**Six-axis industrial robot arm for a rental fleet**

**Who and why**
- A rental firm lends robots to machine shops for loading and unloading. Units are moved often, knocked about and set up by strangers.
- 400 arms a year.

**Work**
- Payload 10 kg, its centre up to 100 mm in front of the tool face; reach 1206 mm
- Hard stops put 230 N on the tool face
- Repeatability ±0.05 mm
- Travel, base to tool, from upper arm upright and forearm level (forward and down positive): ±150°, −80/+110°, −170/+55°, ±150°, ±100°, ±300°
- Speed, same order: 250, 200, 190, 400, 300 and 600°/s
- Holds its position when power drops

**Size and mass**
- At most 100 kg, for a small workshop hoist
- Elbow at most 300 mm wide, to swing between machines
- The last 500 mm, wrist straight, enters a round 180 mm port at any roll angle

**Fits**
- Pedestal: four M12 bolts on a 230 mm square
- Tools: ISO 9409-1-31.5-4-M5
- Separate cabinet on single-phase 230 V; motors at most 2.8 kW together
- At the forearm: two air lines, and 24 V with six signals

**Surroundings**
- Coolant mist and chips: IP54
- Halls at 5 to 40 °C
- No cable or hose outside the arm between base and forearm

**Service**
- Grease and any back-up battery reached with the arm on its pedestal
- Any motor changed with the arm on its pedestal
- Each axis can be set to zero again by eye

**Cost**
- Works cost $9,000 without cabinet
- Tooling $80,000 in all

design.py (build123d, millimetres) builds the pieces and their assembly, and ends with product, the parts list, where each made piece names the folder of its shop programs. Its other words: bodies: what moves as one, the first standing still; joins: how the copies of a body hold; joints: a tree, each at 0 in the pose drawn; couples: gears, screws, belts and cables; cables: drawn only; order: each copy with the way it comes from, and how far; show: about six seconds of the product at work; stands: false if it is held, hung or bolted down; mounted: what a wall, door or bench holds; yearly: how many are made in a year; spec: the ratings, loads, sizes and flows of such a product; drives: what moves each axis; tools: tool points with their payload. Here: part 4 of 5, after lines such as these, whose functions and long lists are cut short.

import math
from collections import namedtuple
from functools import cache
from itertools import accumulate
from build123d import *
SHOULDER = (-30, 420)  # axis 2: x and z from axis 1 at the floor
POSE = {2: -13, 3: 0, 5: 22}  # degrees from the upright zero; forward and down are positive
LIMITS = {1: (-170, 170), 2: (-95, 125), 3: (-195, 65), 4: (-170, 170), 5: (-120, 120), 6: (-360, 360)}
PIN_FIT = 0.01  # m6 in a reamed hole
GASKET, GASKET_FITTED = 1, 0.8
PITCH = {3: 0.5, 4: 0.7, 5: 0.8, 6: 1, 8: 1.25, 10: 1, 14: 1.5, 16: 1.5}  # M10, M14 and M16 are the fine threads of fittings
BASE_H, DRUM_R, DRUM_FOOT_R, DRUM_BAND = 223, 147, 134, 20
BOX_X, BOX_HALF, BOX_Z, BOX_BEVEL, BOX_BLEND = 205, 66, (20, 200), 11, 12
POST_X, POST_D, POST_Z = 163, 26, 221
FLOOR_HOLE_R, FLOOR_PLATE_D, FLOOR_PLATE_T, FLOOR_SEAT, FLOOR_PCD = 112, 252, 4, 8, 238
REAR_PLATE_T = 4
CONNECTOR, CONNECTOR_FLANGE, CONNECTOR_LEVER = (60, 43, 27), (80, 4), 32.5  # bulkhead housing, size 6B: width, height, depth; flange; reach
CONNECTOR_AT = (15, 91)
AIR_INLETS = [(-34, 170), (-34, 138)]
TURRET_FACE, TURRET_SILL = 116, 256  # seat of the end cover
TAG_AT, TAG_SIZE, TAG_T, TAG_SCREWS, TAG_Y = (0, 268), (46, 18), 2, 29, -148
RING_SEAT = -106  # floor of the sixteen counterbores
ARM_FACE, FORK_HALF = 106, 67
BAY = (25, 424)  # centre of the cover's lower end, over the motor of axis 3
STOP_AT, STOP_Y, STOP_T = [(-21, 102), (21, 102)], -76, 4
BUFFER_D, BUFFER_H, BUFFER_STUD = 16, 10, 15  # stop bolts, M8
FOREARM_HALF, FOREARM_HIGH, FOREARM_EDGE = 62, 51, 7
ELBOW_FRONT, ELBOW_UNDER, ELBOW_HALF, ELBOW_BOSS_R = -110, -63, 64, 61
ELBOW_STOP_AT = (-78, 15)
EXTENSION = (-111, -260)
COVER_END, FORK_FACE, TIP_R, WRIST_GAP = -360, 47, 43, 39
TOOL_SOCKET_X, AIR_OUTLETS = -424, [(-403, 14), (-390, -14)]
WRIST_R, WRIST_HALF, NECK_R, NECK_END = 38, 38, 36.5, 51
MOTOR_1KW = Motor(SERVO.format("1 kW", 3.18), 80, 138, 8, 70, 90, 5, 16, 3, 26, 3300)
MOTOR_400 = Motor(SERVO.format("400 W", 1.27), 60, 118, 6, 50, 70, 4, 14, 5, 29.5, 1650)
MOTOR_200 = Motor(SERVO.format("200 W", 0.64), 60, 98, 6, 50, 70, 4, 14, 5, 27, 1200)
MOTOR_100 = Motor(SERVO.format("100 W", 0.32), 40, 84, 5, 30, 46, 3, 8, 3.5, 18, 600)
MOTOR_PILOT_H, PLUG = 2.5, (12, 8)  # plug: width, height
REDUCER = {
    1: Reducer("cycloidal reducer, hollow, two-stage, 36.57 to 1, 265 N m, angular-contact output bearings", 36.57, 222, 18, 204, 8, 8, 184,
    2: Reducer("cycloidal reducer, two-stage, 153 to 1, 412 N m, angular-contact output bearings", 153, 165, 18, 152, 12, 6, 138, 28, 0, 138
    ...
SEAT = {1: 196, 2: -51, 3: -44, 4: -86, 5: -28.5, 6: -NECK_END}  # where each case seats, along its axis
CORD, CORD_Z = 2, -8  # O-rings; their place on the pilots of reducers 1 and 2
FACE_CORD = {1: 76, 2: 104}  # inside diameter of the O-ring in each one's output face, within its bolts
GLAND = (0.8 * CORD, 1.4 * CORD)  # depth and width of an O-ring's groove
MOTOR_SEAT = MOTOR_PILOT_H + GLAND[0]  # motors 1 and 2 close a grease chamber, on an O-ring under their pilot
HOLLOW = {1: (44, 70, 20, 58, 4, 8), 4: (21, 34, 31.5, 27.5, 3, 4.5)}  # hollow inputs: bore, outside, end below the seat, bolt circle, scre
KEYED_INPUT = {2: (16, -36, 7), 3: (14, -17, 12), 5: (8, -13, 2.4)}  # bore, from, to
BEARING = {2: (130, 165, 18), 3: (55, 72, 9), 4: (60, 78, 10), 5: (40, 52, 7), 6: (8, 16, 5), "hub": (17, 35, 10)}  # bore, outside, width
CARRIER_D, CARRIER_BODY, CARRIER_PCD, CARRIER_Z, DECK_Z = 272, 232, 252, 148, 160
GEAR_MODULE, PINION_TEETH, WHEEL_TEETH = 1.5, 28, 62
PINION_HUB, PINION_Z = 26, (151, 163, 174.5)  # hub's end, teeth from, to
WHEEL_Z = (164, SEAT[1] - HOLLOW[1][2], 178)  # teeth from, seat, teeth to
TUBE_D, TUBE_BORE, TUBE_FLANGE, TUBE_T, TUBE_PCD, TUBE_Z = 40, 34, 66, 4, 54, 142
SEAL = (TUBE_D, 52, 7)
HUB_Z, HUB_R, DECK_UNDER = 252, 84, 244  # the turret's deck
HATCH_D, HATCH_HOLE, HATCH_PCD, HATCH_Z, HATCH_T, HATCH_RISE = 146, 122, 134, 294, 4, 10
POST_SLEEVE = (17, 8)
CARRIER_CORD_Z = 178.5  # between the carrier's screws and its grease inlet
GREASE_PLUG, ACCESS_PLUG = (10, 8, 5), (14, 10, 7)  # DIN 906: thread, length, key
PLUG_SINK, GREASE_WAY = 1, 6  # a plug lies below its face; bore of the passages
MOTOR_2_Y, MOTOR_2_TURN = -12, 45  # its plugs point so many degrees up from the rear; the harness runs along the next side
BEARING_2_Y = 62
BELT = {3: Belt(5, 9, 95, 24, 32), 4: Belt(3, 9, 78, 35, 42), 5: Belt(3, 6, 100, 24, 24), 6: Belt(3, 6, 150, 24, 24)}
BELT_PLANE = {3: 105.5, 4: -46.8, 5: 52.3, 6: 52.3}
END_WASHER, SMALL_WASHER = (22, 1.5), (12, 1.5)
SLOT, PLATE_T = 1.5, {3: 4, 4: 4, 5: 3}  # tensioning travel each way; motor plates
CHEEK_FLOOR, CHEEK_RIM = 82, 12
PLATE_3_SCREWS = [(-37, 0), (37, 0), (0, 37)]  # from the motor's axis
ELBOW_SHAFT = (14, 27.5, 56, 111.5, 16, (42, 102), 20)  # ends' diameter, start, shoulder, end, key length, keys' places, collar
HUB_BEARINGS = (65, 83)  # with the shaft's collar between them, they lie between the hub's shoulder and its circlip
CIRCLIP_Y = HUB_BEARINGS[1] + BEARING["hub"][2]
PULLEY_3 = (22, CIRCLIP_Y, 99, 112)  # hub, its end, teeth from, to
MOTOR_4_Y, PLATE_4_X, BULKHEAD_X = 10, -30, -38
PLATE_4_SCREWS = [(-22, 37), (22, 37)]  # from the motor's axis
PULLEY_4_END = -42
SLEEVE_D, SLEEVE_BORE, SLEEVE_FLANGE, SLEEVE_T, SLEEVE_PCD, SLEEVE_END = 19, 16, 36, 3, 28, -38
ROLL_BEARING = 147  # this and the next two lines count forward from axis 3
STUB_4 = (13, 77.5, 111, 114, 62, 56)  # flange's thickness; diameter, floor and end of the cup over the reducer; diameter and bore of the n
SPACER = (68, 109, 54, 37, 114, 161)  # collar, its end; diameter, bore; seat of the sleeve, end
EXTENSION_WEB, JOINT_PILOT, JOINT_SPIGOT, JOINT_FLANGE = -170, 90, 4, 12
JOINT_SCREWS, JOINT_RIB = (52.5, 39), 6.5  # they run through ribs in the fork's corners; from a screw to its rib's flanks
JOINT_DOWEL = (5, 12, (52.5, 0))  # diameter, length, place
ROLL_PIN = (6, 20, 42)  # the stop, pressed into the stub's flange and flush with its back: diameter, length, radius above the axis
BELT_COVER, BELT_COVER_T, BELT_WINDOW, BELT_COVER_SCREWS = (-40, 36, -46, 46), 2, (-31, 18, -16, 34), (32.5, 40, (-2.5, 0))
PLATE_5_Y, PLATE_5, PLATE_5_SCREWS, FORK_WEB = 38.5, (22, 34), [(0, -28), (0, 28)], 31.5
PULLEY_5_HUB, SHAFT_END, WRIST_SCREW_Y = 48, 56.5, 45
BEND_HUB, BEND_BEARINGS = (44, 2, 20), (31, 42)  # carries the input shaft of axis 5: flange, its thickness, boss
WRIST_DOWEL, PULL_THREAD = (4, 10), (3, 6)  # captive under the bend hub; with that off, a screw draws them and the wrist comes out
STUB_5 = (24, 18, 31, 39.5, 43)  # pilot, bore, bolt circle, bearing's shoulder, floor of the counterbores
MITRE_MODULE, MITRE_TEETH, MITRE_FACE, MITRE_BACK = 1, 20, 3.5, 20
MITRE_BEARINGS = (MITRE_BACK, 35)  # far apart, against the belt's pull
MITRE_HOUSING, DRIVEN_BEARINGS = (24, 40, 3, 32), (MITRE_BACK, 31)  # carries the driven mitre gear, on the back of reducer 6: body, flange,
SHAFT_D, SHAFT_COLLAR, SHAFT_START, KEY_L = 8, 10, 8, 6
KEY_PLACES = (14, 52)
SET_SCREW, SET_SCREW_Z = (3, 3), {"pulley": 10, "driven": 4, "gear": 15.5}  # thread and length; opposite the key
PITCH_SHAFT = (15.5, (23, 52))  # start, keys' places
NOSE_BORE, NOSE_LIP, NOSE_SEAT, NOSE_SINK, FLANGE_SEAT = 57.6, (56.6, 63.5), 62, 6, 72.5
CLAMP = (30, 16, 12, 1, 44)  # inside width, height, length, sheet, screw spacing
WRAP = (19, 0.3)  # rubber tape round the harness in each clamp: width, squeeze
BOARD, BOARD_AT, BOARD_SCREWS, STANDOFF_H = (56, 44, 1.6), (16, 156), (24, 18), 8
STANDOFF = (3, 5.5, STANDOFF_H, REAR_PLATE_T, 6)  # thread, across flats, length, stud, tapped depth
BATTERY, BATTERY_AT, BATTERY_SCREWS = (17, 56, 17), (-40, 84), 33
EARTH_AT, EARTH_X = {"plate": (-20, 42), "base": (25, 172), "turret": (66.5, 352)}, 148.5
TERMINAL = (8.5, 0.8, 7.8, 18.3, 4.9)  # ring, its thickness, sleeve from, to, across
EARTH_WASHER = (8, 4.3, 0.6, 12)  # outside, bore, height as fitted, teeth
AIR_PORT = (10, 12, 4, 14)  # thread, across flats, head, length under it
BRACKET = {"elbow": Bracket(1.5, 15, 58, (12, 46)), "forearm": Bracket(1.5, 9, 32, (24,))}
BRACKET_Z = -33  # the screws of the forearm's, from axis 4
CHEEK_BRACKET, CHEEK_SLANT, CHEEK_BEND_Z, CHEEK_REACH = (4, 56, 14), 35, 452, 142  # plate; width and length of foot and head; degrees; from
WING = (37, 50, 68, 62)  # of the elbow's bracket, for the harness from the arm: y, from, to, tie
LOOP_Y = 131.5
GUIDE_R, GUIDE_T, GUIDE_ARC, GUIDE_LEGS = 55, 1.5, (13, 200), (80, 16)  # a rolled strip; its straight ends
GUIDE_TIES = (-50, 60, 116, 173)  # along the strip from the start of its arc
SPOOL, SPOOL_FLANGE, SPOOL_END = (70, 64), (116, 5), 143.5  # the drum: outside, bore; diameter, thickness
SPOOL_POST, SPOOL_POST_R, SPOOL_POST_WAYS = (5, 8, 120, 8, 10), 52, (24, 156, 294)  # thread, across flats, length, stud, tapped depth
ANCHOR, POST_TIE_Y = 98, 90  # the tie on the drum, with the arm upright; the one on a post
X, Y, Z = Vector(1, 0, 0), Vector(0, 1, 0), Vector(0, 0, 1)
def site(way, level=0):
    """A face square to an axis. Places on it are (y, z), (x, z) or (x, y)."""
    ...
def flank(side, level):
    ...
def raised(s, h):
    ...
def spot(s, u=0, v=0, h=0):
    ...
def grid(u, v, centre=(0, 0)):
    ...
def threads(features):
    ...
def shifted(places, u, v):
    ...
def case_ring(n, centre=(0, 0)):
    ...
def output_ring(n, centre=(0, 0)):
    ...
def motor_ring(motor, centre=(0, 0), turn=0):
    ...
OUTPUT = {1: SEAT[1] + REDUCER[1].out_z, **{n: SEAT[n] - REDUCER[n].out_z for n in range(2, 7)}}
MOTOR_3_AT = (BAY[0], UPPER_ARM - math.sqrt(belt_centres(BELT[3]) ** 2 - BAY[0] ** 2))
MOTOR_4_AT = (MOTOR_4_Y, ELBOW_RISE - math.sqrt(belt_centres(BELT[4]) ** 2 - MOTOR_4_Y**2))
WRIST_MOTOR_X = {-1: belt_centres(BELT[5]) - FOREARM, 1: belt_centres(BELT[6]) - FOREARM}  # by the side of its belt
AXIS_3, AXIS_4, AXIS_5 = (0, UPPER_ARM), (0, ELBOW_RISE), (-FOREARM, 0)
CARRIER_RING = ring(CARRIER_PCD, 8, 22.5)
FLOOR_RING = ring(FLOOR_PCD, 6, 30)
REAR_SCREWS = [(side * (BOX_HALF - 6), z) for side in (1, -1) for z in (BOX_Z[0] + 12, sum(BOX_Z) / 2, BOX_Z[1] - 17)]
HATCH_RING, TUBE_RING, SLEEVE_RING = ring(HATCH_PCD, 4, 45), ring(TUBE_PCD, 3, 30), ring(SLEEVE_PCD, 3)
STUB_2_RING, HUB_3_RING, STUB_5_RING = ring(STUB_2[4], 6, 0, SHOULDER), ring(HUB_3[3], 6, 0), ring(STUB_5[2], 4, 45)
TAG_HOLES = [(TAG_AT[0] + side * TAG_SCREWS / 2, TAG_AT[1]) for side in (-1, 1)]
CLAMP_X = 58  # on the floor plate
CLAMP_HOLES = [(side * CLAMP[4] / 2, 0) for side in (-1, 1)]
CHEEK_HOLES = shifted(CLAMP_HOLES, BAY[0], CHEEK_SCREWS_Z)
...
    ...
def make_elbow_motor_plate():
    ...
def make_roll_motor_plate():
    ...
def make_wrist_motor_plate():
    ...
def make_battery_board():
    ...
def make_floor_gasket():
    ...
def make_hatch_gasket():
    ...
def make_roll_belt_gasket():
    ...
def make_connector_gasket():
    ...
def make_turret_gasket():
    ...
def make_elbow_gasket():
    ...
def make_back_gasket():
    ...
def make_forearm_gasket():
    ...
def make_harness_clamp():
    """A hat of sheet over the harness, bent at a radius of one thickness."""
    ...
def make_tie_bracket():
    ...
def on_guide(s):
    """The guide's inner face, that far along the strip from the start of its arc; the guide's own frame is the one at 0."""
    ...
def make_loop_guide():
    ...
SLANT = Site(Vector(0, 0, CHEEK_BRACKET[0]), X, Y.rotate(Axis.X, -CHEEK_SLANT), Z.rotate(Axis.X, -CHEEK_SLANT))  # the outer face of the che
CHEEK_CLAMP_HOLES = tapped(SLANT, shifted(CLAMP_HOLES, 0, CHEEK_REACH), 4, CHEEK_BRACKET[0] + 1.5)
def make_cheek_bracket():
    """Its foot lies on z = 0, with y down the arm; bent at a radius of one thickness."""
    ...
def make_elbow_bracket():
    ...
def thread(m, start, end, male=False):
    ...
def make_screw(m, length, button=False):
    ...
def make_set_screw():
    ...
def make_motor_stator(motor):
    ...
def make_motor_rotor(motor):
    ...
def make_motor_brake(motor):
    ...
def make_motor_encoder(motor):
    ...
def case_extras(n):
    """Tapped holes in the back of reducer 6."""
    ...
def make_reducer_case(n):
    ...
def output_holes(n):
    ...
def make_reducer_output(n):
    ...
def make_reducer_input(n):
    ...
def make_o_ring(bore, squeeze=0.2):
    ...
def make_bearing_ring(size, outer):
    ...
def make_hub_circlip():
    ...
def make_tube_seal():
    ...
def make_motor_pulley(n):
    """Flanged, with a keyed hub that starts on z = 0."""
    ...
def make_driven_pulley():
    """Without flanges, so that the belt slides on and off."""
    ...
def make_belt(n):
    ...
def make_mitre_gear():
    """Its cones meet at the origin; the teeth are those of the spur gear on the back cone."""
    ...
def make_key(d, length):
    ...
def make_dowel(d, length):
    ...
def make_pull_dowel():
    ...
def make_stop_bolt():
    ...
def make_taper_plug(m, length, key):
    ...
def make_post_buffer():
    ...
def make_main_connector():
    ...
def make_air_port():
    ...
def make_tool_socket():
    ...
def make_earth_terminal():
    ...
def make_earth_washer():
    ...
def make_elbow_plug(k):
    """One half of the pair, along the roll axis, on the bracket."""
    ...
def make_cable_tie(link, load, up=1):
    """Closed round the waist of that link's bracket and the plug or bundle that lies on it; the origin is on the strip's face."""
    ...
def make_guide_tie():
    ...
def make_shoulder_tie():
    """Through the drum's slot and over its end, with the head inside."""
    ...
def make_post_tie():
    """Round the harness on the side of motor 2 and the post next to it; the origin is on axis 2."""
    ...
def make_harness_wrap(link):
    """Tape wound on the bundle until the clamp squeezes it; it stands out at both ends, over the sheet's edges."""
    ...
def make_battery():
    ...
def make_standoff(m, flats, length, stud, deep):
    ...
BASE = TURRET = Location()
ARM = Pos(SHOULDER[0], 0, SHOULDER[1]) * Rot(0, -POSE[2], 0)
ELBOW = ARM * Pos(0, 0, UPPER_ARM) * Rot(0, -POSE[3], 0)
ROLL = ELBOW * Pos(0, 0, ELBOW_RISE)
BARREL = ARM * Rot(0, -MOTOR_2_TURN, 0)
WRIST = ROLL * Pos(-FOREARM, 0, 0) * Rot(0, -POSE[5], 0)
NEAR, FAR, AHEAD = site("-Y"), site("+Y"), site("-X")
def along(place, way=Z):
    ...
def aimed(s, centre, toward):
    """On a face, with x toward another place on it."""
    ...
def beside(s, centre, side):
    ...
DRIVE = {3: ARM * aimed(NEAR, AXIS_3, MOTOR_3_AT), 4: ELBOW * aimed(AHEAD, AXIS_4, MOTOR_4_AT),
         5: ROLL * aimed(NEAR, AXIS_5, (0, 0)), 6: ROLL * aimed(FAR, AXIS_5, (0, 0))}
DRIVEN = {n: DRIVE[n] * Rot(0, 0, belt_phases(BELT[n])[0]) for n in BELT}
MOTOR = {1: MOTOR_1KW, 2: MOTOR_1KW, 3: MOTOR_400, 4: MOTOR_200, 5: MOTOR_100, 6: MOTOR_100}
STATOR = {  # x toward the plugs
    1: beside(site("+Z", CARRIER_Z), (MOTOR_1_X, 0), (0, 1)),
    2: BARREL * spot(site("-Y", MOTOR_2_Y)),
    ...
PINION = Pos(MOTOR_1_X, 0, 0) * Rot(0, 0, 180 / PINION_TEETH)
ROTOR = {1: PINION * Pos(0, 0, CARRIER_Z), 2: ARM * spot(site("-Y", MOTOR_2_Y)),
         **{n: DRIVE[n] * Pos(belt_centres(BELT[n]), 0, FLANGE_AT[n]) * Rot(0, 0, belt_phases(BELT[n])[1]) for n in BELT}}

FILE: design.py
CASE = {1: spot(site("+Z", SEAT[1])), 2: ARM * spot(site("-Y", SEAT[2])), 3: ELBOW * spot(site("-Y", SEAT[3])),
        4: ELBOW * spot(site("-X", SEAT[4]), *AXIS_4), 5: WRIST * spot(site("-Y", SEAT[5])), 6: WRIST * spot(site("-X", SEAT[6]))}
OUT = {**CASE, 2: TURRET * spot(site("-Y", SEAT[2]), *SHOULDER), 3: ARM * spot(site("-Y", SEAT[3]), *AXIS_3), 5: ROLL * spot(site("-Y", SEAT[5]), *AXIS_5)}
MITRE_TURN = along(WRIST, -X).get_signed_angle(along(DRIVEN[6], X), Y)
MITRE = WRIST * spot(AHEAD) * Rot(0, 0, 180 / MITRE_TEETH - MITRE_TURN)
INPUT = {1: CASE[1], 2: CASE[2], **{n: DRIVEN[n] * Pos(0, 0, -SEAT[n]) for n in (3, 4, 5)}, 6: MITRE * Pos(0, 0, NECK_END)}
FLOOR_PLATE_Z, BELT_COVER_Z = FLOOR_SEAT - GASKET_FITTED, ELBOW_UNDER - GASKET_FITTED - BELT_COVER_T
REAR = site("+X", BOX_X + GASKET_FITTED)
REAR_OUT, REAR_IN = raised(REAR, REAR_PLATE_T), REAR._replace(way=-X)
BACK = ELBOW * spot(BACK_SEAT, h=GASKET_FITTED)
OTHER_SIDE = ROLL * Rot(180, 0, 0)
SQUEEZE = (GASKET_FITTED - GASKET) / 2
CHEEK = ARM * spot(flank(1, CHEEK_FLOOR), BAY[0], CHEEK_BEND_Z)
CLAMPS = {"base": spot(site("+Z", FLOOR_PLATE_Z), CLAMP_X) * Rot(0, 0, 90), "arm": CHEEK * spot(SLANT, 0, CHEEK_REACH) * Rot(0, 0, 180)}
GUIDE = Pos(SHOULDER[0], 0, SHOULDER[1]) * Plane(GUIDE_ENDS[0].origin, x_dir=GUIDE_ENDS[0].v, z_dir=GUIDE_ENDS[0].way).location
POSTS = [ARM * aimed(site("+Y", MOTOR_2_Y), p, (0, 0)) for p in SPOOL_POSTS]
HUBS = [*((ROTOR[n] * Pos(0, 0, MOTOR_100.shoulder), "pulley") for n in (5, 6)), *((DRIVEN[n] * Pos(0, 0, PULLEY_5_HUB), "driven") for n in (5, 6)), (DRIVEN[6], "gear"), (MITRE, "gear")]
BRACKETS = {"elbow": ELBOW * beside(site("+X", PLATE_4_X + PLATE_T[4]), (MOTOR_4_Y, MOTOR_4_AT[1] + PLATE_4_SCREWS[0][1]), (1, 0)),
            "forearm": ROLL * beside(site("-X", EXTENSION[1] + JOINT_SPIGOT + BRACKET["forearm"].t), (0, BRACKET_Z), (-1, 0))}
WRAPS = {name: place * Pos(0, 0, CLAMP[1] / 2) * Rot(-90, 0, 180 * (name == "base")) for name, place in CLAMPS.items()}
LOOP_TIES = [GUIDE * on_guide(s) * Plane((0, 0, GUIDE_T), x_dir=Y, z_dir=X).location for s in GUIDE_TIES]
DRUM_TIE = ARM * Rot(0, -ANCHOR, 0) * Plane((SPOOL[0] / 2, LOOP_Y, 0), x_dir=-Y, z_dir=Z).location
ROLL_TIE, PLUG_TIE, WING_TIE = (BRACKETS["elbow"] * Pos(y - MOTOR_4_Y, BRACKET["elbow"].rise, z) * Rot(0, 180, 0) for y, z in (*((0, z) for z in BRACKET["elbow"].ties), (WING[0], WING[3])))
FORK_TIE = BRACKETS["forearm"] * Pos(0, BRACKET["forearm"].rise, BRACKET["forearm"].ties[0])
EARTHS = {"plate": beside(REAR_IN, EARTH_AT["plate"], (1, 0)), "base": beside(site("+X", EARTH_X), EARTH_AT["base"], (0, -1)), "turret": beside(flank(1, TURRET_FACE), EARTH_AT["turret"], (1, -4))}
GREASE = {name: (ARM if name == "inlet 2" else BASE) * spot(face, h=-PLUG_SINK) for name, face in PORTS.items()}
EARTH_WASHERS = [place * Pos(0, 0, h) for place in EARTHS.values() for h in (0, EARTH_WASHER[2] + TERMINAL[1])]  # under and over each terminal, on a spot kept free of paint
SHAFT_ENDS = [("rotor 1", PINION * Pos(0, 0, PINION_Z[2])), ("rotor 3", ROTOR[3] * Pos(0, 0, MOTOR_400.reach + 0.5)), ("input 3", DRIVEN[3] * Pos(0, 0, PULLEY_3[3])),
              ("rotor 4", ROTOR[4] * Pos(0, 0, MOTOR_200.reach + 0.5)), ("input 3", INPUT[3] * spot(site("-Z", KEYED_INPUT[3][1])))]
MITRE_SEATS = [WRIST * spot(way, h=h) for way, places in ((FAR, MITRE_BEARINGS), (AHEAD, DRIVEN_BEARINGS)) for h in places]
BEND_END = DRIVEN[5] * spot(site("-Z", PITCH_SHAFT[0]))

# ================================================================ screws: size, length, button head, and sets of (body, frame, face, places)
# Cap screws are class 12.9, button heads 10.9, those of the forearm's covers A2. The earth screws have serrated washers; all others
# are set in thread locker, which also closes the tapped holes that go through a wall. Neither it nor the flange sealant of reducers 3 to 6 is drawn
Screws = namedtuple("Screws", "m length button sets")


def under_flange(n):
    return STATOR[n], site("-Z", -MOTOR[n].flange), motor_ring(MOTOR[n])


def on_case(n):
    return CASE[n], raised(TOP, REDUCER[n].flange), case_ring(n)


def on_cover(name):
    return raised(COVER[name].seat, COVER[name].grip), COVER[name].screws


def on_earth(name):
    return EARTHS[name], raised(TOP, TERMINAL[1] + 2 * EARTH_WASHER[2]), [(0, 0)]

def on_foot(k):
    return TURRET, flank(1, TURRET_FACE + GUIDE_T), shifted(GUIDE_HOLES[k:k + 1], *SHOULDER)


def on_clamp(name):
    return CLAMPS[name], raised(TOP, CLAMP[3]), CLAMP_HOLES


SCREWS = {
    "Carrier screw": Screws(8, 25, False, [("base", BASE, site("+Z", SEAT[1]), CARRIER_RING)]),
    "Reducer 1 screw": Screws(8, 30, False, [("base", *on_case(1))]),
    "Post screw": Screws(8, 25, False, [("base", BASE, site("+Z", POST_Z + POST_SLEEVE[1]), [(POST_X, 0)])]),
    "Large motor screw": Screws(5, 16, False, [("base", *under_flange(1)), ("arm", *under_flange(2))]),
    "Wheel screw": Screws(4, 12, False, [("input 1", BASE, site("-Z", WHEEL_Z[0] + 5), INPUT_RING[1])]),
    "End screw": Screws(5, 12, True, [(body, place, raised(TOP, END_WASHER[1]), [(0, 0)]) for body, place in SHAFT_ENDS]),
    "Bend screw": Screws(3, 8, True, [("input 5", BEND_END, raised(TOP, SMALL_WASHER[1]), [(0, 0)])]),
    "Plate screw": Screws(4, 10, True, [("base", BASE, site("-Z", FLOOR_PLATE_Z - FLOOR_PLATE_T), FLOOR_RING), ("base", BASE, REAR_OUT, REAR_SCREWS),
                                        ("turret", TURRET, site("+Z", HATCH_Z + GASKET_FITTED + HATCH_T), HATCH_RING), ("base", *on_earth("base")), ("turret", *on_earth("turret")),
                                        ("arm", ARM, flank(1, CHEEK_FLOOR + CHEEK_BRACKET[0]), CHEEK_HOLES)]),
    "Short screw": Screws(4, 8, True, [("turret", TURRET, site("-Y", TAG_Y - TAG_T), TAG_HOLES)]),
    "Earth and clamp screw": Screws(4, 6, True, [("base", *on_clamp("base")), ("base", *on_earth("plate")), ("arm", *on_clamp("arm")), ("turret", *on_foot(1))]),
    "Bracket screw": Screws(4, 8, True, [("turret", *on_foot(0)), ("forearm", ROLL, site("+X", EXTENSION[1] + JOINT_SPIGOT + BRACKET["forearm"].t), BRACKET_HOLES)]),
    "Drum screw": Screws(5, 12, True, [("arm", ARM, flank(1, SPOOL_Y + SPOOL_FLANGE[1]), SPOOL_POSTS)]),
    "Connector screw": Screws(4, 8, False, [("base", BASE, raised(REAR_OUT, CONNECTOR_FLANGE[1]), CONNECTOR_HOLES)]),
    "Small screw": Screws(3, 6, True, [("base", BASE, raised(REAR_IN, STANDOFF_H + BOARD[2]), BOARD_HOLES), ("base", BASE, raised(REAR_IN, 3), BATTERY_HOLES),
                                       ("wrist", CASE[6], site("-Z", -REDUCER[6].depth - MITRE_HOUSING[2]), MITRE_RING)]),
    "Belt cover screw": Screws(3, 8, True, [("elbow", ELBOW, site("-Z", BELT_COVER_Z), grid(*BELT_COVER_SCREWS))]),
    "Turret bolt": Screws(8, 30, False, [("turret", TURRET, site("+Z", HUB_Z), output_ring(1))]),
    "Tube screw": Screws(4, 10, False, [("turret", TURRET, site("+Z", HUB_Z + TUBE_T), TUBE_RING)]),
    "Shoulder bolt": Screws(8, 35, False, [("turret", TURRET, site("-Y", RING_SEAT), output_ring(2, SHOULDER))]),
    "Shoulder stub screw": Screws(5, 16, True, [("turret", TURRET, flank(1, TURRET_FACE), STUB_2_RING)]),
    "Stub screw": Screws(5, 16, False, [("arm", ARM, flank(side, HUB_3_END), shifted(places, *AXIS_3)) for side, places in ((-1, DRIVE_HUB_RING), (1, HUB_3_RING))]),
    "Cover screw": Screws(4, 16, False, [("turret", TURRET, *on_cover("turret")), ("arm", ARM, *on_cover("belt")), ("arm", ARM, *on_cover("cable"))]),
    "Reducer 2 screw": Screws(6, 30, False, [("arm", *on_case(2))]),
    "Elbow bolt": Screws(6, 35, False, [("arm", ARM, flank(-1, HUB_3_END), output_ring(3, AXIS_3))]),
    "Motor screw": Screws(4, 10, False, [("arm", *under_flange(3)), ("elbow", *under_flange(4))]),
    "Tension screw": Screws(4, 10, False, [("arm", ARM, flank(-1, CHEEK_FLOOR + PLATE_T[3]), shifted(PLATE_3_SCREWS, *MOTOR_3_AT)),
                                           *(("forearm", ROLL, flank(side, PLATE_5_Y + PLATE_T[5]), shifted(PLATE_5_SCREWS, x, 0)) for side, x in WRIST_MOTOR_X.items())]),
    "Roll tension screw": Screws(4, 14, False, [("elbow", ELBOW, site("+X", PLATE_4_X + PLATE_T[4] + BRACKET["elbow"].t), shifted(PLATE_4_SCREWS, *MOTOR_4_AT))]),
    "Reducer 3 screw": Screws(4, 16, False, [("elbow", *on_case(3))]),
    "Reducer 4 screw": Screws(3, 30, False, [("elbow", CASE[4], raised(TOP, REDUCER[4].flange + STUB_4[0]), case_ring(4))]),
    "Extension screw": Screws(4, 70, False, [("forearm", ROLL, site("-X", EXTENSION_WEB), output_ring(4))]),
    "Back cover screw": Screws(4, 12, False, [("elbow", BACK, *on_cover("back"))]),
    "Pulley screw": Screws(3, 16, True, [("input 4", DRIVEN[4], site("-Z", -PULLEY_4_END), INPUT_RING[4])]),
    "Small motor screw": Screws(3, 8, False, [("forearm", *under_flange(5)), ("forearm", *under_flange(6)), ("forearm", ROLL, raised(AHEAD, SPACER[4] + SLEEVE_T), SLEEVE_RING),
                                              ("arm", ARM * spot(FAR, *AXIS_3), raised(TOP, LINER_END), LINER_RING)]),
    "Fork screw": Screws(5, 110, False, [("forearm", ROLL, site("-X", COVER_END), grid(*JOINT_SCREWS))]),
    "Wrist screw": Screws(3, 12, False, [("wrist", *on_case(5)), ("forearm", ROLL, flank(-1, WRIST_SCREW_Y), shifted(WRIST_SCREWS, *AXIS_5)), ("wrist", WRIST, flank(1, STUB_5[4]), STUB_5_RING),
                                         ("flange", WRIST, raised(AHEAD, FLANGE_SEAT), output_ring(6))]),
    "Nose screw": Screws(3, 16, False, [("wrist", WRIST, raised(AHEAD, NOSE_SEAT), case_ring(6))]),
    "Forearm cover screw": Screws(3, 12, False, [("forearm", side, *on_cover("fork")) for side in (ROLL, OTHER_SIDE)]),
}


def screws(name):
    s = SCREWS[name]
    return [frame * spot(face, *p) * make_screw(s.m, s.length, s.button) for _, frame, face, places in s.sets for p in places]


def screw_names(name, k=0):
    counts = [len(s[3]) for s in SCREWS[name].sets]
    return [f"{name}-{sum(counts[:k]) + i + 1}" for i in range(counts[k])]


if __name__ == "__main__":
    assembly = Compound(children=[
        BASE * make_base(),  # Base-1
        Pos(0, 0, FLOOR_PLATE_Z - FLOOR_PLATE_T) * make_floor_plate(),  # Floor plate-1
        Pos(0, 0, FLOOR_PLATE_Z + SQUEEZE) * make_floor_gasket(),  # Floor gasket-1
        spot(site("+X", BOX_X + SQUEEZE)) * make_connector_gasket(),  # Connector gasket-1
        spot(REAR) * make_connector_plate(),  # Connector plate-1
        spot(REAR_OUT, *CONNECTOR_AT) * make_main_connector(),  # Main connector-1
        *[spot(REAR_OUT, *p) * make_air_port() for p in AIR_INLETS],  # Air port
        spot(REAR_IN, *BATTERY_AT) * make_battery(),  # Battery-1
        *[spot(REAR_IN, *p) * make_standoff(*STANDOFF) for p in BOARD_HOLES],  # Standoff
        spot(REAR_IN, *BOARD_AT, STANDOFF_H) * make_battery_board(),  # Battery board-1
        Pos(POST_X, 0, POST_Z) * make_post_buffer(),  # Post buffer-1
        *[place * make_harness_clamp() for place in CLAMPS.values()],  # Harness clamp
        WRAPS["base"] * make_harness_wrap("base"),  # Base wrap-1
        WRAPS["arm"] * make_harness_wrap("arm"),  # Cheek wrap-1
        CHEEK * make_cheek_bracket(),  # Cheek bracket-1
        GUIDE * make_loop_guide(),  # Loop guide-1
        *[place * make_standoff(*SPOOL_POST) for place in POSTS],  # Drum post
        ARM * spot(FAR) * make_shoulder_drum(),  # Shoulder drum-1
        BRACKETS["elbow"] * make_elbow_bracket(),  # Elbow bracket-1
        BRACKETS["forearm"] * make_tie_bracket(),  # Tie bracket-1
        *[place * make_guide_tie() for place in LOOP_TIES],  # Guide tie
        DRUM_TIE * make_shoulder_tie(),  # Shoulder tie-1
        BARREL * spot(site("-Y", POST_TIE_Y)) * make_post_tie(),  # Post tie-1
        WING_TIE * make_cable_tie("elbow", "arm", -1),  # Trunk tie-1
        PLUG_TIE * make_cable_tie("elbow", "plug"),  # Elbow tie-1
        *[place * make_cable_tie("forearm", "forearm") for place in (FORK_TIE, ROLL_TIE)],  # Forearm tie
        ELBOW * make_elbow_plug(0),  # Elbow plug-1
        ELBOW * make_elbow_plug(1),  # Elbow socket-1
        *[place * Pos(0, 0, EARTH_WASHER[2]) * make_earth_terminal() for place in EARTHS.values()],  # Earth terminal
        *[place * make_earth_washer() for place in EARTH_WASHERS],  # Earth washer
        *[GREASE[f"{way} {n}"] * make_taper_plug(*GREASE_PLUG) for n in (1, 2) for way in ("inlet", "outlet")],  # Grease plug
        GREASE["access"] * make_taper_plug(*ACCESS_PLUG),  # Access plug-1
        *[STATOR[n] * Pos(0, 0, (MOTOR_PILOT_H + MOTOR_SEAT) / 2) * make_o_ring(MOTOR_1KW.pilot, 0) for n in (1, 2)],  # Motor O-ring
        BASE * make_reducer_carrier(),  # Reducer carrier-1
        Pos(0, 0, CARRIER_CORD_Z) * make_o_ring(CARRIER_BODY),  # Carrier O-ring-1
        Pos(0, 0, DECK_Z - SEAL[2]) * make_tube_seal(),  # Tube seal-1
        PINION * make_pinion(),  # Pinion-1
        BASE * make_centre_wheel(),  # Centre wheel-1
        *[place * make_end_washer() for _, place in SHAFT_ENDS],  # End washer
        TURRET * make_turret(),  # Turret-1
        TURRET * make_cable_tube(),  # Cable tube-1
        Pos(0, 0, HUB_Z - GLAND[0] / 2) * make_o_ring(TUBE_D + 2 * CORD, 0),  # Tube O-ring-1
        Pos(0, 0, HATCH_Z + SQUEEZE) * make_hatch_gasket(),  # Hatch gasket-1
        Pos(0, 0, GASKET_FITTED) * make_turret_hatch(),  # Turret hatch-1
        spot(site("-Y", TAG_Y)) * make_turret_plate(),  # Turret plate-1
        spot(FAR, *SHOULDER) * make_shoulder_stub(),  # Shoulder stub-1
        spot(site("-Y", TURRET_FACE + GASKET + SQUEEZE)) * make_turret_gasket(),  # Turret gasket-1
        TURRET * make_turret_cover(),  # Turret cover-1
        ARM * make_upper_arm(),  # Upper arm-1
        ARM * spot(FAR, h=BEARING_2_Y) * make_bearing_ring(2, True),  # Shoulder bearing outer ring-1
        ARM * spot(FAR, h=BEARING_2_Y) * make_bearing_ring(2, False),  # Shoulder bearing inner ring-1
        ARM * spot(site("-Y", STOP_Y)) * make_stop_plate(),  # Stop plate-1
        *[ARM * spot(site("-Y", STOP_Y - STOP_T), *p) * make_stop_bolt() for p in STOP_AT],  # Stop bolt
        ARM * spot(NEAR, *AXIS_3) * make_elbow_drive_hub(),  # Elbow drive hub-1
        ARM * spot(FAR, *AXIS_3) * make_elbow_stub(),  # Elbow stub-1
        ARM * spot(FAR, *AXIS_3) * make_elbow_liner(),  # Elbow liner-1
        *[ARM * spot(NEAR, *AXIS_3, y) * make_bearing_ring("hub", True) for y in HUB_BEARINGS],  # Hub bearing outer ring
        *[ARM * spot(NEAR, *AXIS_3, y) * make_bearing_ring("hub", False) for y in HUB_BEARINGS],  # Hub bearing inner ring
        ARM * spot(NEAR, *AXIS_3, CIRCLIP_Y) * make_hub_circlip(),  # Hub circlip-1
        DRIVEN[3] * make_elbow_shaft(),  # Elbow shaft-1
        *[DRIVEN[3] * Pos(0, 0, z) * make_key(ELBOW_SHAFT[0], ELBOW_SHAFT[4]) for z in ELBOW_SHAFT[5]],  # Elbow key
        DRIVEN[3] * make_elbow_pulley(),  # Elbow pulley-1
        ARM * spot(flank(-1, CHEEK_FLOOR), *MOTOR_3_AT) * make_elbow_motor_plate(),  # Elbow motor plate-1
        ROTOR[3] * Pos(0, 0, MOTOR_400.shoulder) * make_motor_pulley(3),  # Elbow motor pulley-1
        *[ARM * spot(NEAR, h=h) * make_elbow_gasket() for h in (ARM_FACE + SQUEEZE, -ARM_FACE - GASKET - SQUEEZE)],  # Elbow gasket
        ARM * make_elbow_belt_cover(),  # Elbow belt cover-1
        ARM * make_elbow_cable_cover(),  # Elbow cable cover-1
        ELBOW * make_elbow_housing(),  # Elbow housing-1
        ELBOW * spot(FAR, h=ELBOW_HALF - BEARING[3][2]) * make_bearing_ring(3, True),  # Elbow bearing outer ring-1
        ELBOW * spot(FAR, h=ELBOW_HALF - BEARING[3][2]) * make_bearing_ring(3, False),  # Elbow bearing inner ring-1
        ELBOW * spot(flank(-1, FOREARM_HALF - 0.5), *ELBOW_STOP_AT) * make_stop_bolt(),  # Stop bolt-3
        ELBOW * spot(raised(AHEAD, STUB_4_SEAT), *shifted([ROLL_PIN_AT], *AXIS_4)[0]) * make_dowel(ROLL_PIN[0] + PIN_FIT, ROLL_PIN[1]),  # Roll stop pin-1
        DRIVEN[4] * make_roll_pulley(),  # Roll pulley-1
        ELBOW * spot(site("+X", PLATE_4_X), *MOTOR_4_AT) * make_roll_motor_plate(),  # Roll motor plate-1
        ROTOR[4] * Pos(0, 0, MOTOR_200.shoulder) * make_motor_pulley(4),  # Roll motor pulley-1
        ELBOW * Pos(0, 0, ELBOW_UNDER - GASKET - SQUEEZE) * make_roll_belt_gasket(),  # Roll belt gasket-1
        ELBOW * Pos(0, 0, BELT_COVER_Z) * make_roll_belt_cover(),  # Roll belt cover-1
        ELBOW * spot(BACK_SEAT, h=SQUEEZE) * make_back_gasket(),  # Back gasket-1
        BACK * make_elbow_back_cover(),  # Elbow back cover-1
        ROLL * spot(AHEAD) * make_roll_stub(),  # Roll stub-1
        ROLL * spot(AHEAD) * make_roll_spacer(),  # Roll spacer-1
        ROLL * spot(AHEAD, h=ROLL_BEARING) * make_bearing_ring(4, True),  # Roll bearing outer ring-1
        ROLL * spot(AHEAD, h=ROLL_BEARING) * make_bearing_ring(4, False),  # Roll bearing inner ring-1
        ROLL * make_forearm_extension(),  # Forearm extension-1
        ROLL * spot(AHEAD) * make_cable_sleeve(),  # Cable sleeve-1
        ROLL * spot(site("-X", EXTENSION[1] + JOINT_DOWEL[1] / 2), *JOINT_DOWEL[2]) * make_dowel(*JOINT_DOWEL[:2]),  # Fork dowel-1
        ROLL * make_forearm_fork(),  # Forearm fork-1
        ROLL * Pos(TOOL_SOCKET_X, 0, FOREARM_HIGH) * make_tool_socket(),  # Tool socket-1
        *[ROLL * Pos(*p, FOREARM_HIGH) * make_air_port() for p in AIR_OUTLETS],  # Air port
        *[STATOR[n] * make_wrist_motor_plate() for n in (5, 6)],  # Wrist motor plate
        *[place * make_motor_pulley(5) for place, kind in HUBS if kind == "pulley"],  # Wrist pulley
        *[place * make_driven_pulley() for place, kind in HUBS if kind == "driven"],  # Wrist driven pulley
        *[ROLL * spot(FAR, *p, -BEND_HUB_SEAT) * make_pull_dowel() for p in shifted(WRIST_DOWELS, *AXIS_5)],  # Wrist dowel
        *[side * spot(flank(-1, FORK_FACE + SQUEEZE)) * make_forearm_gasket() for side in (ROLL, OTHER_SIDE)],  # Forearm gasket
        *[side * make_forearm_cover() for side in (ROLL, OTHER_SIDE)],  # Forearm cover
        WRIST * make_wrist_body(),  # Wrist body-1
        WRIST * spot(FAR) * make_wrist_stub(),  # Wrist stub-1
        WRIST * spot(FAR, h=STUB_5[3]) * make_bearing_ring(5, True),  # Wrist bearing outer ring-1
        WRIST * spot(FAR, h=STUB_5[3]) * make_bearing_ring(5, False),  # Wrist bearing inner ring-1
        WRIST * spot(AHEAD) * make_mitre_housing(),  # Mitre housing-1
        *[place * make_bearing_ring(6, True) for place in MITRE_SEATS],  # Mitre bearing outer ring
        *[place * make_bearing_ring(6, False) for place in MITRE_SEATS],  # Mitre bearing inner ring
        ROLL * spot(NEAR, *AXIS_5) * make_bend_hub(),  # Bend hub-1
        *[ROLL * spot(NEAR, *AXIS_5, y) * make_bearing_ring(6, True) for y in BEND_BEARINGS],  # Bend bearing outer ring
        *[ROLL * spot(NEAR, *AXIS_5, y) * make_bearing_ring(6, False) for y in BEND_BEARINGS],  # Bend bearing inner ring
        DRIVEN[5] * make_bend_shaft(),  # Bend shaft-1
        BEND_END * make_bend_washer(),  # Bend washer-1
        DRIVEN[6] * make_mitre_shaft(),  # Mitre shaft-1
        *[shaft * Pos(0, 0, z) * make_key(SHAFT_D, KEY_L) for shaft, places in ((DRIVEN[5], PITCH_SHAFT[1]), (DRIVEN[6], KEY_PLACES), (MITRE, KEY_PLACES[:1])) for z in places],  # Wrist key
        *[place * make_mitre_gear() for place, kind in HUBS if kind == "gear"],  # Mitre gear
        *[place * spot(AHEAD, 0, SET_SCREW_Z[kind], SHAFT_D / 2 + SET_SCREW[1]) * make_set_screw() for place, kind in HUBS],  # Set screw
        WRIST * spot(AHEAD) * make_wrist_nose(),  # Wrist nose-1
        WRIST * spot(AHEAD) * make_tool_flange(),  # Tool flange-1
        *[STATOR[n] * make_motor_stator(MOTOR_1KW) for n in (1, 2)],  # Motor 1 kW stator
        *[ROTOR[n] * make_motor_rotor(MOTOR_1KW) for n in (1, 2)],  # Motor 1 kW rotor
        *[STATOR[n] * make_motor_brake(MOTOR_1KW) for n in (1, 2)],  # Motor 1 kW brake
        *[STATOR[n] * make_motor_encoder(MOTOR_1KW) for n in (1, 2)],  # Motor 1 kW encoder
        STATOR[3] * make_motor_stator(MOTOR_400),  # Motor 400 W stator-1
        ROTOR[3] * make_motor_rotor(MOTOR_400),  # Motor 400 W rotor-1
        STATOR[3] * make_motor_brake(MOTOR_400),  # Motor 400 W brake-1
        STATOR[3] * make_motor_encoder(MOTOR_400),  # Motor 400 W encoder-1
        STATOR[4] * make_motor_stator(MOTOR_200),  # Motor 200 W stator-1
        ROTOR[4] * make_motor_rotor(MOTOR_200),  # Motor 200 W rotor-1
        STATOR[4] * make_motor_brake(MOTOR_200),  # Motor 200 W brake-1
        STATOR[4] * make_motor_encoder(MOTOR_200),  # Motor 200 W encoder-1
        *[STATOR[n] * make_motor_stator(MOTOR_100) for n in (5, 6)],  # Motor 100 W stator
        *[ROTOR[n] * make_motor_rotor(MOTOR_100) for n in (5, 6)],  # Motor 100 W rotor
        *[STATOR[n] * make_motor_brake(MOTOR_100) for n in (5, 6)],  # Motor 100 W brake
        *[STATOR[n] * make_motor_encoder(MOTOR_100) for n in (5, 6)],  # Motor 100 W encoder
        CASE[1] * make_reducer_case(1),  # Reducer 1 case-1
        OUT[1] * make_reducer_output(1),  # Reducer 1 output-1
        INPUT[1] * make_reducer_input(1),  # Reducer 1 input-1
        CASE[2] * make_reducer_case(2),  # Reducer 2 case-1
        OUT[2] * make_reducer_output(2),  # Reducer 2 output-1
        INPUT[2] * make_reducer_input(2),  # Reducer 2 input-1
        CASE[3] * make_reducer_case(3),  # Reducer 3 case-1
        OUT[3] * make_reducer_output(3),  # Reducer 3 output-1
        INPUT[3] * make_reducer_input(3),  # Reducer 3 input-1
        CASE[4] * make_reducer_case(4),  # Reducer 4 case-1
        OUT[4] * make_reducer_output(4),  # Reducer 4 output-1
        INPUT[4] * make_reducer_input(4),  # Reducer 4 input-1
        CASE[5] * make_reducer_case(5),  # Reducer 5 case-1
        OUT[5] * make_reducer_output(5),  # Reducer 5 output-1
        INPUT[5] * make_reducer_input(5),  # Reducer 5 input-1
        CASE[6] * make_reducer_case(6),  # Reducer 6 case-1
        OUT[6] * make_reducer_output(6),  # Reducer 6 output-1
        INPUT[6] * make_reducer_input(6),  # Reducer 6 input-1
        CASE[1] * Pos(0, 0, CORD_Z) * make_o_ring(REDUCER[1].body),  # Reducer 1 O-ring-1
        CASE[2] * Pos(0, 0, CORD_Z) * make_o_ring(REDUCER[2].body),  # Reducer 2 O-ring-1
        OUT[1] * Pos(0, 0, REDUCER[1].out_z - GLAND[0] / 2) * make_o_ring(FACE_CORD[1] + 2 * CORD, 0),  # Output 1 O-ring-1

        OUT[2] * Pos(0, 0, REDUCER[2].out_z - GLAND[0] / 2) * make_o_ring(FACE_CORD[2] + 2 * CORD, 0),  # Output 2 O-ring-1
        DRIVE[3] * Pos(0, 0, abs(BELT_PLANE[3])) * make_belt(3),  # Axis 3 belt-1
        DRIVE[4] * Pos(0, 0, abs(BELT_PLANE[4])) * make_belt(4),  # Axis 4 belt-1
        DRIVE[5] * Pos(0, 0, abs(BELT_PLANE[5])) * make_belt(5),  # Axis 5 belt-1
        DRIVE[6] * Pos(0, 0, abs(BELT_PLANE[6])) * make_belt(6),  # Axis 6 belt-1
        *screws("Carrier screw"),  # Carrier screw
        *screws("Reducer 1 screw"),  # Reducer 1 screw
        *screws("Post screw"),  # Post screw
        *screws("Large motor screw"),  # Large motor screw
        *screws("Wheel screw"),  # Wheel screw
        *screws("End screw"),  # End screw
        *screws("Bend screw"),  # Bend screw
        *screws("Plate screw"),  # Plate screw
        *screws("Short screw"),  # Short screw
        *screws("Earth and clamp screw"),  # Earth and clamp screw
        *screws("Bracket screw"),  # Bracket screw
        *screws("Connector screw"),  # Connector screw
        *screws("Small screw"),  # Small screw
        *screws("Belt cover screw"),  # Belt cover screw
        *screws("Turret bolt"),  # Turret bolt
        *screws("Tube screw"),  # Tube screw
        *screws("Shoulder bolt"),  # Shoulder bolt
        *screws("Shoulder stub screw"),  # Shoulder stub screw
        *screws("Drum screw"),  # Drum screw
        *screws("Stub screw"),  # Stub screw
        *screws("Cover screw"),  # Cover screw
        *screws("Reducer 2 screw"),  # Reducer 2 screw
        *screws("Elbow bolt"),  # Elbow bolt
        *screws("Motor screw"),  # Motor screw
        *screws("Tension screw"),  # Tension screw
        *screws("Roll tension screw"),  # Roll tension screw
        *screws("Reducer 3 screw"),  # Reducer 3 screw
        *screws("Reducer 4 screw"),  # Reducer 4 screw
        *screws("Extension screw"),  # Extension screw
        *screws("Back cover screw"),  # Back cover screw
        *screws("Pulley screw"),  # Pulley screw
        *screws("Small motor screw"),  # Small motor screw
        *screws("Fork screw"),  # Fork screw
        *screws("Wrist screw"),  # Wrist screw
        *screws("Nose screw"),  # Nose screw
        *screws("Forearm cover screw"),  # Forearm cover screw
    ])


# ================================================================ pieces
def folder(name):
    return name.lower().replace(" ", "_")


def made(name, material, finish, cuts=()):
    return {name: {"folder": folder(name), "material": material, "finish": finish, **({"threads": threads(cuts)} if threads(cuts) else {})}}


def bought(name, label, material, finish, grams, **more):
    return {name: {"bought": label, "material": material, "finish": finish, "grams": grams, **more}}


def motor_pieces(power, motor):
    end = {"threads": [thread(5, (0, 0, motor.reach), (0, 0, motor.reach - 13))]} if motor.shaft > 8 else {}
    return {**bought(f"Motor {power} stator", motor.name, "aluminium", "black paint", 0.5 * motor.grams),
            **bought(f"Motor {power} rotor", motor.name, "steel", "bright steel", 0.22 * motor.grams, **end),
            **bought(f"Motor {power} brake", motor.name, "steel", "dark grey paint", 0.23 * motor.grams),
            **bought(f"Motor {power} encoder", motor.name, "PBT", "#a02020 plastic", 0.05 * motor.grams)}


def reducer_pieces(n):
    r, (places, deep) = REDUCER[n], output_holes(n)
    end = {"threads": [thread(HOLLOW[n][4], (*p, -HOLLOW[n][2]), (*p, HOLLOW[n][5] - HOLLOW[n][2])) for p in INPUT_RING[n]]} if n in HOLLOW else {}
    case, output = (0.65, 0.21) if n == 5 else (0.58, 0.3)  # shares of the unit's mass; the output of axis 5 is a ring round its hub
    return {**bought(f"Reducer {n} case", r.name, "alloy steel", "grey steel", case * r.grams, **({"threads": threads(case_extras(n))} if n == 6 else {})),
            **bought(f"Reducer {n} output", r.name, "bearing steel", "bright steel", output * r.grams, threads=[thread(r.out_m, (*p, r.out_z), (*p, r.out_z - deep)) for p in places]),
            **bought(f"Reducer {n} input", r.name, "alloy steel", "bright steel", (1 - case - output) * r.grams, **end)}


def bearing_pieces(name, size, number, grams):
    label = "ball bearing {} 2RS, {} x {} x {}".format(number, *BEARING[size])
    return {**bought(f"{name} bearing outer ring", label, "bearing steel", "ground steel", 0.75 * grams), **bought(f"{name} bearing inner ring", label, "bearing steel", "ground steel", 0.25 * grams)}


def set_screw_thread(kind, radius):
    return [thread(SET_SCREW[0], (-radius, 0, SET_SCREW_Z[kind]), (-SHAFT_D / 2, 0, SET_SCREW_Z[kind]))]


def pulley_label(n):
    return f"timing pulley HTD {BELT[n].pitch}M, {BELT[n].small} teeth, {BELT[n].width} mm belt, bore {MOTOR[n].shaft}, keyway"


CAST, BAR, SHEET, STEEL, ALLOY, NBR = "aluminium A356", "aluminium 6061-T6", "aluminium 5052-H32", "mild steel S235", "alloy steel 42CrMo4", "rubber NBR"
WHITE, BLACK = "#f2f2f2 paint", "#1c1c1e paint"
PIECES = {
    **made("Base", CAST, BLACK, base_cuts()), **made("Turret", CAST, WHITE, turret_cuts()), **made("Upper arm", CAST, WHITE, arm_cuts()),
    **made("Elbow housing", CAST, WHITE, elbow_cuts()), **made("Forearm extension", CAST, WHITE, extension_cuts()),
    **made("Forearm fork", CAST, WHITE, fork_cuts()), **made("Wrist body", CAST, WHITE, wrist_cuts()),
    **made("Turret cover", CAST, WHITE), **made("Elbow belt cover", CAST, WHITE), **made("Elbow cable cover", CAST, WHITE),
    **made("Elbow back cover", CAST, WHITE), **made("Forearm cover", CAST, WHITE),
    **made("Reducer carrier", BAR, "aluminium", LATHED["carrier"].cuts), **made("Pinion", ALLOY, "bright steel"), **made("Centre wheel", ALLOY, "bright steel"),
    **made("Cable tube", "steel C45", "bright steel"), **made("Turret hatch", BAR, WHITE), **made("Shoulder stub", "steel C45", "blackened steel", LATHED["stub 2"].cuts),
    **made("Elbow drive hub", "steel C45", "blackened steel"), **made("Elbow stub", "steel C45", "blackened steel", LATHED["stub 3"].cuts),
    **made("Shoulder drum", BAR, "aluminium"), **made("Elbow liner", "acetal (POM)", "white plastic"), **made("Cheek bracket", STEEL, "zinc steel", [CHEEK_CLAMP_HOLES]),
    **made("Elbow shaft", ALLOY, "bright steel", LATHED["shaft 3"].cuts), **made("Elbow pulley", BAR, "aluminium"), **made("Roll pulley", BAR, "aluminium"),
    **made("Roll stub", "steel C45", "blackened steel"), **made("Roll spacer", BAR, "aluminium", LATHED["spacer 4"].cuts),
    **made("Cable sleeve", "acetal (POM)", "white plastic"), **made("Wrist stub", "steel C45", "blackened steel"),
    **made("Bend hub", "steel C45", "blackened steel"), **made("Mitre housing", "steel C45", "blackened steel"), **made("Bend washer", STEEL, "zinc steel"),
    **made("Bend shaft", ALLOY, "bright steel", LATHED["shaft 5"].cuts), **made("Mitre shaft", ALLOY, "bright steel"),
    **made("Wrist nose", BAR, BLACK), **made("Tool flange", ALLOY, "blackened steel", LATHED["flange"].cuts),
    **made("Floor plate", STEEL, BLACK, FLAT["floor"].cuts), **made("Connector plate", STEEL, BLACK, FLAT["rear"].cuts),
    **made("Turret plate", SHEET, WHITE), **made("Stop plate", STEEL, WHITE), **made("Roll belt cover", SHEET, WHITE), **made("End washer", STEEL, "zinc steel"),
    **made("Elbow motor plate", STEEL, "zinc steel", FLAT["plate 3"].cuts), **made("Roll motor plate", STEEL, "zinc steel", FLAT["plate 4"].cuts),
    **made("Wrist motor plate", STEEL, "zinc steel", FLAT["plate 5"].cuts), **made("Battery board", "FR4", "green plastic"),
    **{k: v for name in ("Harness clamp", "Loop guide", "Elbow bracket", "Tie bracket") for k, v in made(name, "steel DC01", "zinc steel").items()},
    **{k: v for name in ("Floor", "Connector", "Hatch", "Turret", "Elbow", "Roll belt", "Back", "Forearm") for k, v in made(f"{name} gasket", NBR, "light grey rubber").items()},
    **motor_pieces("1 kW", MOTOR_1KW), **motor_pieces("400 W", MOTOR_400), **motor_pieces("200 W", MOTOR_200), **motor_pieces("100 W", MOTOR_100),
    **{k: v for n in REDUCER for k, v in reducer_pieces(n).items()},
    **bearing_pieces("Shoulder", 2, "61826 C3", 930), **bearing_pieces("Elbow", 3, "61811 C3", 83), **bearing_pieces("Hub", "hub", 6003, 39),
    **bearing_pieces("Roll", 4, "61812 C3", 110), **bearing_pieces("Wrist", 5, 61808, 34), **bearing_pieces("Mitre", 6, "688 C3", 4), **bearing_pieces("Bend", 6, "688 C3", 4),
    **{k: v for n, b in BELT.items() for k, v in bought(f"Axis {n} belt", f"timing belt HTD {b.pitch}M, {b.width} wide, endless, {b.pitch * b.teeth} long, {b.teeth} teeth",
                                                        "rubber", "black rubber", round(b.pitch**2 * b.teeth * b.width / 1350, 1), flexible=True).items()},
    **bought("Elbow motor pulley", pulley_label(3), "aluminium 6061", "aluminium", 42), **bought("Roll motor pulley", pulley_label(4), "aluminium 6061", "aluminium", 30),
    **bought("Wrist pulley", pulley_label(5), "aluminium 6061", "aluminium", 10, threads=set_screw_thread("pulley", 10)),
    **bought("Wrist driven pulley", pulley_label(5) + ", no flanges", "aluminium 6061", "aluminium", 7, threads=set_screw_thread("driven", 9)),
    **bought("Mitre gear", "mitre bevel gear, module 1, 20 teeth, bore 8, keyway, case-hardened and lapped", "hardened steel", "bright steel", 12, threads=set_screw_thread("gear", 7)),
    **bought("Elbow key", "parallel key DIN 6885 A 5 x 5 x 16", "steel", "bright steel", 3), **bought("Wrist key", "parallel key DIN 6885 A 2 x 2 x 6", "steel", "bright steel", 0.2),
    **bought("Hub circlip", "bore circlip DIN 472 35 x 1.5, groove 37 x 1.6", "spring steel", "blackened steel", 3.3, flexible=True),
    **bought("Roll stop pin", "hardened dowel pin ISO 8734, {} m6 x {}".format(*ROLL_PIN), "hardened steel", "ground steel", 4.4),
    **bought("Wrist dowel", "hardened dowel pin with pulling thread M3 and air flat, DIN 7979 D, {} m6 x {}".format(*WRIST_DOWEL), "hardened steel", "ground steel", 0.7,
             threads=[thread(PULL_THREAD[0], (0, 0, 0), (0, 0, PULL_THREAD[1]))]),
    "Fork dowel": {"bought": "ISO2338 {}x{}".format(*JOINT_DOWEL)},
    "Set screw": {"bought": "ISO4026 M{}x{}".format(*SET_SCREW), "finish": "blackened steel"},
    **bought("Tube seal", "rotary shaft seal 40 x 52 x 7, type A, nbr", "rubber", "black rubber", 12),
    **bought("Reducer 1 O-ring", "O-ring 180 x 2, NBR 70", "rubber", "black rubber", 2.2), **bought("Reducer 2 O-ring", "O-ring 134 x 2, NBR 70", "rubber", "black rubber", 1.6),
    **bought("Carrier O-ring", "O-ring 228 x 2, NBR 70", "rubber", "black rubber", 2.8), **bought("Motor O-ring", "O-ring 66 x 2, NBR 70", "rubber", "black rubber", 0.8),
    **{k: v for name, d in (("Output 1", FACE_CORD[1]), ("Output 2", FACE_CORD[2]), ("Tube", TUBE_D))
       for k, v in bought(f"{name} O-ring", f"O-ring {d} x {CORD}, NBR 70", "rubber", "black rubber", round(d / 80, 1)).items()},
    **{k: v for name, (m, length, key), grams in (("Grease plug", GREASE_PLUG, 3.9), ("Access plug", ACCESS_PLUG, 9.4))
       for k, v in bought(name, f"taper screw plug DIN906 M{m}x{PITCH[m]}, steel, hexagon socket {key}", "steel", "zinc steel", grams,
                          threads=[{**thread(m, (0, 0, 0), (0, 0, -length), True), "taper": "1:16"}]).items()},
    **bought("Stop bolt", "stop bolt M8 x 15, class 12.9, hexagon socket, head 16 x 10 in polyurethane", "alloy steel", "light grey plastic", 15,
             threads=[thread(8, (0, 0, 0), (0, 0, -BUFFER_STUD), True)]),
    **bought("Post buffer", "stop sleeve 17 x 8, polyurethane on a steel core, for M8", "steel", "black plastic", 6),
    **bought("Main connector", "heavy-duty panel connector, size 6B, high-density insert of the DDD type, 55 crimp contacts and earth, 250 V 10 A, keyed, IP65", "aluminium", "dark grey paint", 150),
    **{k: v for name in ("Elbow plug", "Elbow socket") for k, v in bought(name, "in-line plug pair, 32 contacts 250 V 5 A and two air ways, keyed and latched", "PA6", "black plastic", 18).items()},
    **{k: v for name in ("Guide", "Shoulder", "Post", "Trunk", "Elbow", "Forearm") for k, v in bought(f"{name} tie", "cable tie 4.8 x 200, nylon, 220 N", "PA6", "black plastic", 0.8, flexible=True).items()},
    **{k: v for name in ("Base", "Cheek") for k, v in bought(f"{name} wrap", f"self-fusing rubber tape, {WRAP[0]} wide", "rubber", "black rubber", 5).items()},
    **bought("Earth terminal", "crimp ring terminal M4, 1.5 to 2.5 mm2, tinned", "copper", "zinc steel", 1),
    **bought("Earth washer", "serrated lock washer DIN 6798 A 4.3, zinc-plated", "spring steel", "zinc steel", 0.1),
    **bought("Air port", "bulkhead fitting M10 x 1 with sealing ring, M5 port, push-in for 4 mm tube, 10 bar", "brass", "nickel", 9,
             threads=[thread(AIR_PORT[0], (0, 0, 0), (0, 0, -AIR_PORT[3]), True)]),
    **bought("Tool socket", "panel socket, circular, 8 poles, 30 V 2 A, keyed, IP67, body M16 x 1.5 with O-ring", "brass", "nickel", 20, threads=[thread(16, (0, 0, 0), (0, 0, -10), True)]),
    **bought("Battery", "encoder battery 3.6 V 2.6 Ah, primary ER14505 in a holder with lead and plug", "PP", "blue plastic", 28),
    **{k: v for name, (m, _, length, stud, deep), material, finish, grams in (("Standoff", STANDOFF, "brass", "nickel", 1.6), ("Drum post", SPOOL_POST, "steel", "zinc steel", 52))
       for k, v in bought(name, f"hexagon standoff M{m} x {length}, male and female", material, finish, grams,
                          threads=[thread(m, (0, 0, 0), (0, 0, -stud), True), thread(m, (0, 0, length), (0, 0, length - deep))]).items()},
    **{name: {"bought": f"{'ISO7380' if s.button else 'ISO4762'} M{s.m}x{s.length}", "finish": "stainless steel" if name == "Forearm cover screw" else "blackened steel"}
       for name, s in SCREWS.items()},
}


# ================================================================ bodies and joints
def one(*names):
    return [name if name.rpartition("-")[2].isdigit() else name + "-1" for name in names]


def motor_part(n, part):
    return f"Motor {('1 kW', '1 kW', '400 W', '200 W', '100 W', '100 W')[n - 1]} {part}-{2 if n in (2, 6) else 1}"


def motor_case(n):
    return [motor_part(n, part) for part in ("stator", "brake", "encoder")]


def motor_unit(n):
    return [*motor_case(n), motor_part(n, "rotor")]


def reducer_unit(n):
    return [f"Reducer {n} {part}-1" for part in ("case", "output", "input")]


def bearing(name, k=1):
    return [f"{name} bearing {race} ring-{k}" for race in ("outer", "inner")]


GUIDE_TIED, DRUM_POSTS = [f"Guide tie-{k + 1}" for k in range(len(GUIDE_TIES))], [f"Drum post-{k + 1}" for k in range(len(POSTS))]
BODIES = {
    "base": one("Base"),
    "turret": one("Turret", "Reducer 1 output", "Reducer 2 output", "Cable tube", "Hatch gasket", "Turret hatch", "Turret plate", "Shoulder stub", "Shoulder bearing inner ring", "Turret gasket", "Turret cover",
                  "Loop guide", *GUIDE_TIED, "Earth terminal-3", "Earth washer-5", "Earth washer-6", "Output 1 O-ring", "Output 2 O-ring", "Tube O-ring", "Grease plug-2", "Grease plug-4"),
    "arm": one("Upper arm", "Reducer 2 case", "Reducer 2 O-ring", "Reducer 3 output", "Shoulder bearing outer ring", "Stop plate", "Stop bolt-1", "Stop bolt-2", "Elbow drive hub", "Elbow stub",
               "Hub bearing outer ring-1", "Hub bearing outer ring-2", "Hub circlip", "Elbow bearing inner ring", "Elbow motor plate", "Axis 3 belt", "Elbow gasket-1", "Elbow gasket-2", "Elbow belt cover", "Elbow cable cover", "Harness clamp-2",
               "Cheek wrap", "Cheek bracket", "Elbow liner", "Shoulder drum", *DRUM_POSTS, "Shoulder tie", "Post tie", "Motor O-ring-2", "Grease plug-3", *motor_case(2), *motor_case(3)),
    "elbow": one("Elbow housing", "Reducer 3 case", "Reducer 4 case", "Elbow bearing outer ring", "Stop bolt-3", "Roll motor plate", "Axis 4 belt", "Roll belt gasket", "Roll belt cover", "Back gasket", "Elbow back cover",
                 "Roll stop pin", "Roll stub", "Roll bearing inner ring", "Elbow bracket", "Trunk tie", "Elbow tie", "Forearm tie-2", "Elbow plug", "Elbow socket", *motor_case(4)),
    "forearm": one("Forearm extension", "Forearm fork", "Reducer 4 output", "Reducer 5 output", "Cable sleeve", "Tool socket", "Wrist bearing outer ring", "Axis 5 belt", "Axis 6 belt", *motor_case(5), *motor_case(6),
                   "Roll spacer", "Roll bearing outer ring", "Tie bracket", "Forearm tie", "Air port-3", "Air port-4", "Fork dowel", "Bend hub",
                   *(f"{name}-{k}" for name in ("Wrist motor plate", "Wrist dowel", "Bend bearing outer ring", "Forearm gasket", "Forearm cover") for k in (1, 2))),
    "wrist": one("Wrist body", "Reducer 5 case", "Reducer 6 case", "Wrist stub", "Wrist bearing inner ring", "Mitre housing", *(f"Mitre bearing outer ring-{k}" for k in range(1, 5)), "Wrist nose"),
    "flange": one("Tool flange", "Reducer 6 output"),
    "input 1": one("Reducer 1 input", "Centre wheel"),
    "rotor 1": one(motor_part(1, "rotor"), "Pinion", "End washer-1"),
    "rotor 2": one(motor_part(2, "rotor"), "Reducer 2 input"),
    "input 3": one("Reducer 3 input", "Elbow shaft", "Elbow key-1", "Elbow key-2", "Elbow pulley", "Hub bearing inner ring-1", "Hub bearing inner ring-2", "End washer-3", "End washer-5"),
    "rotor 3": one(motor_part(3, "rotor"), "Elbow motor pulley", "End washer-2"),
    "input 4": one("Reducer 4 input", "Roll pulley"),
    "rotor 4": one(motor_part(4, "rotor"), "Roll motor pulley", "End washer-4"),
    "input 5": one("Reducer 5 input", "Bend shaft", "Wrist key-1", "Wrist key-2", "Wrist driven pulley-1", "Set screw-3", "Bend bearing inner ring-1", "Bend bearing inner ring-2", "Bend washer"),
    "rotor 5": one(motor_part(5, "rotor"), "Wrist pulley-1", "Set screw-1"),
    "input 6": one("Reducer 6 input", "Mitre gear-2", "Wrist key-5", "Set screw-6", "Mitre bearing inner ring-3", "Mitre bearing inner ring-4"),
    "mitre shaft": one("Mitre shaft", "Mitre gear-1", "Wrist key-3", "Wrist key-4", "Wrist driven pulley-2", "Mitre bearing inner ring-1", "Mitre bearing inner ring-2", "Set screw-4", "Set screw-5"),
    "rotor 6": one(motor_part(6, "rotor"), "Wrist pulley-2", "Set screw-2"),
}
for screw, spec in SCREWS.items():
    for index, (body, *_) in enumerate(spec.sets):
        BODIES[body] += screw_names(screw, index)


def hinge(name, on, moves, place, **more):
    return {"name": name, "type": "hinge", "on": on, "moves": moves, "at": list(place.position), "axis": list(along(place)), **more}


LINKS = ["base", "turret", "arm", "elbow", "forearm", "wrist", "flange"]
AXES = {1: spot(site("+Z", BASE_H)), 2: ARM * spot(NEAR), 3: ELBOW * spot(NEAR), 4: ROLL * spot(site("-X", ELBOW_FRONT)), 5: WRIST * spot(NEAR), 6: WRIST * spot(site("-X", OUTPUT[6]))}
JOINTS = [
    *(hinge(f"axis {n}", LINKS[n - 1], LINKS[n], AXES[n], range=[end - POSE.get(n, 0) for end in LIMITS[n]]) for n in AXES),
    *(hinge(f"rotor {n}", on, f"rotor {n}", ROTOR[n]) for n, on in zip(AXES, ("base", "arm", "arm", "elbow", "forearm", "forearm"))),
    *(hinge(f"input {n}", on, f"input {n}", INPUT[n]) for n, on in ((1, "base"), (3, "arm"), (4, "elbow"), (5, "forearm"), (6, "wrist"))),
    hinge("mitre shaft", "wrist", "mitre shaft", DRIVEN[6] * Pos(0, 0, MITRE_BACK)),
]
PULLEYS = {3: ("Elbow motor pulley-1", "Elbow pulley-1"), 4: ("Roll motor pulley-1", "Roll pulley-1"), 5: ("Wrist pulley-1", "Wrist driven pulley-1"), 6: ("Wrist pulley-2", "Wrist driven pulley-2")}
# A strain wave reducer whose case turns gives one more than its ratio. Axis 5 also turns the mitre gear of axis 6, by a fiftieth at the flange,
# which the controller takes out; here that gear's shaft and pulley go with the wrist
COUPLES = [
    *({"follows": "rotor 2" if n == 2 else f"input {n}", "drive": f"axis {n}", "ratio": sense * (REDUCER[n].ratio + (n in (3, 5))), "unit": True,
       "between": [f"Reducer {n} input-1", f"Reducer {n} {'case' if n in (2, 3, 5) else 'output'}-1"]} for n, sense in zip(AXES, (1, -1, 1, -1, 1, -1))),
    {"follows": "rotor 1", "drive": "input 1", "ratio": -WHEEL_TEETH / PINION_TEETH, "between": ["Pinion-1", "Centre wheel-1"]},
    {"follows": "mitre shaft", "drive": "input 6", "ratio": -1, "between": ["Mitre gear-1", "Mitre gear-2"]},
    *({"follows": f"rotor {n}", "drive": "mitre shaft" if n == 6 else f"input {n}", "between": list(PULLEYS[n]), "belt": f"Axis {n} belt-1"} for n in BELT),
]
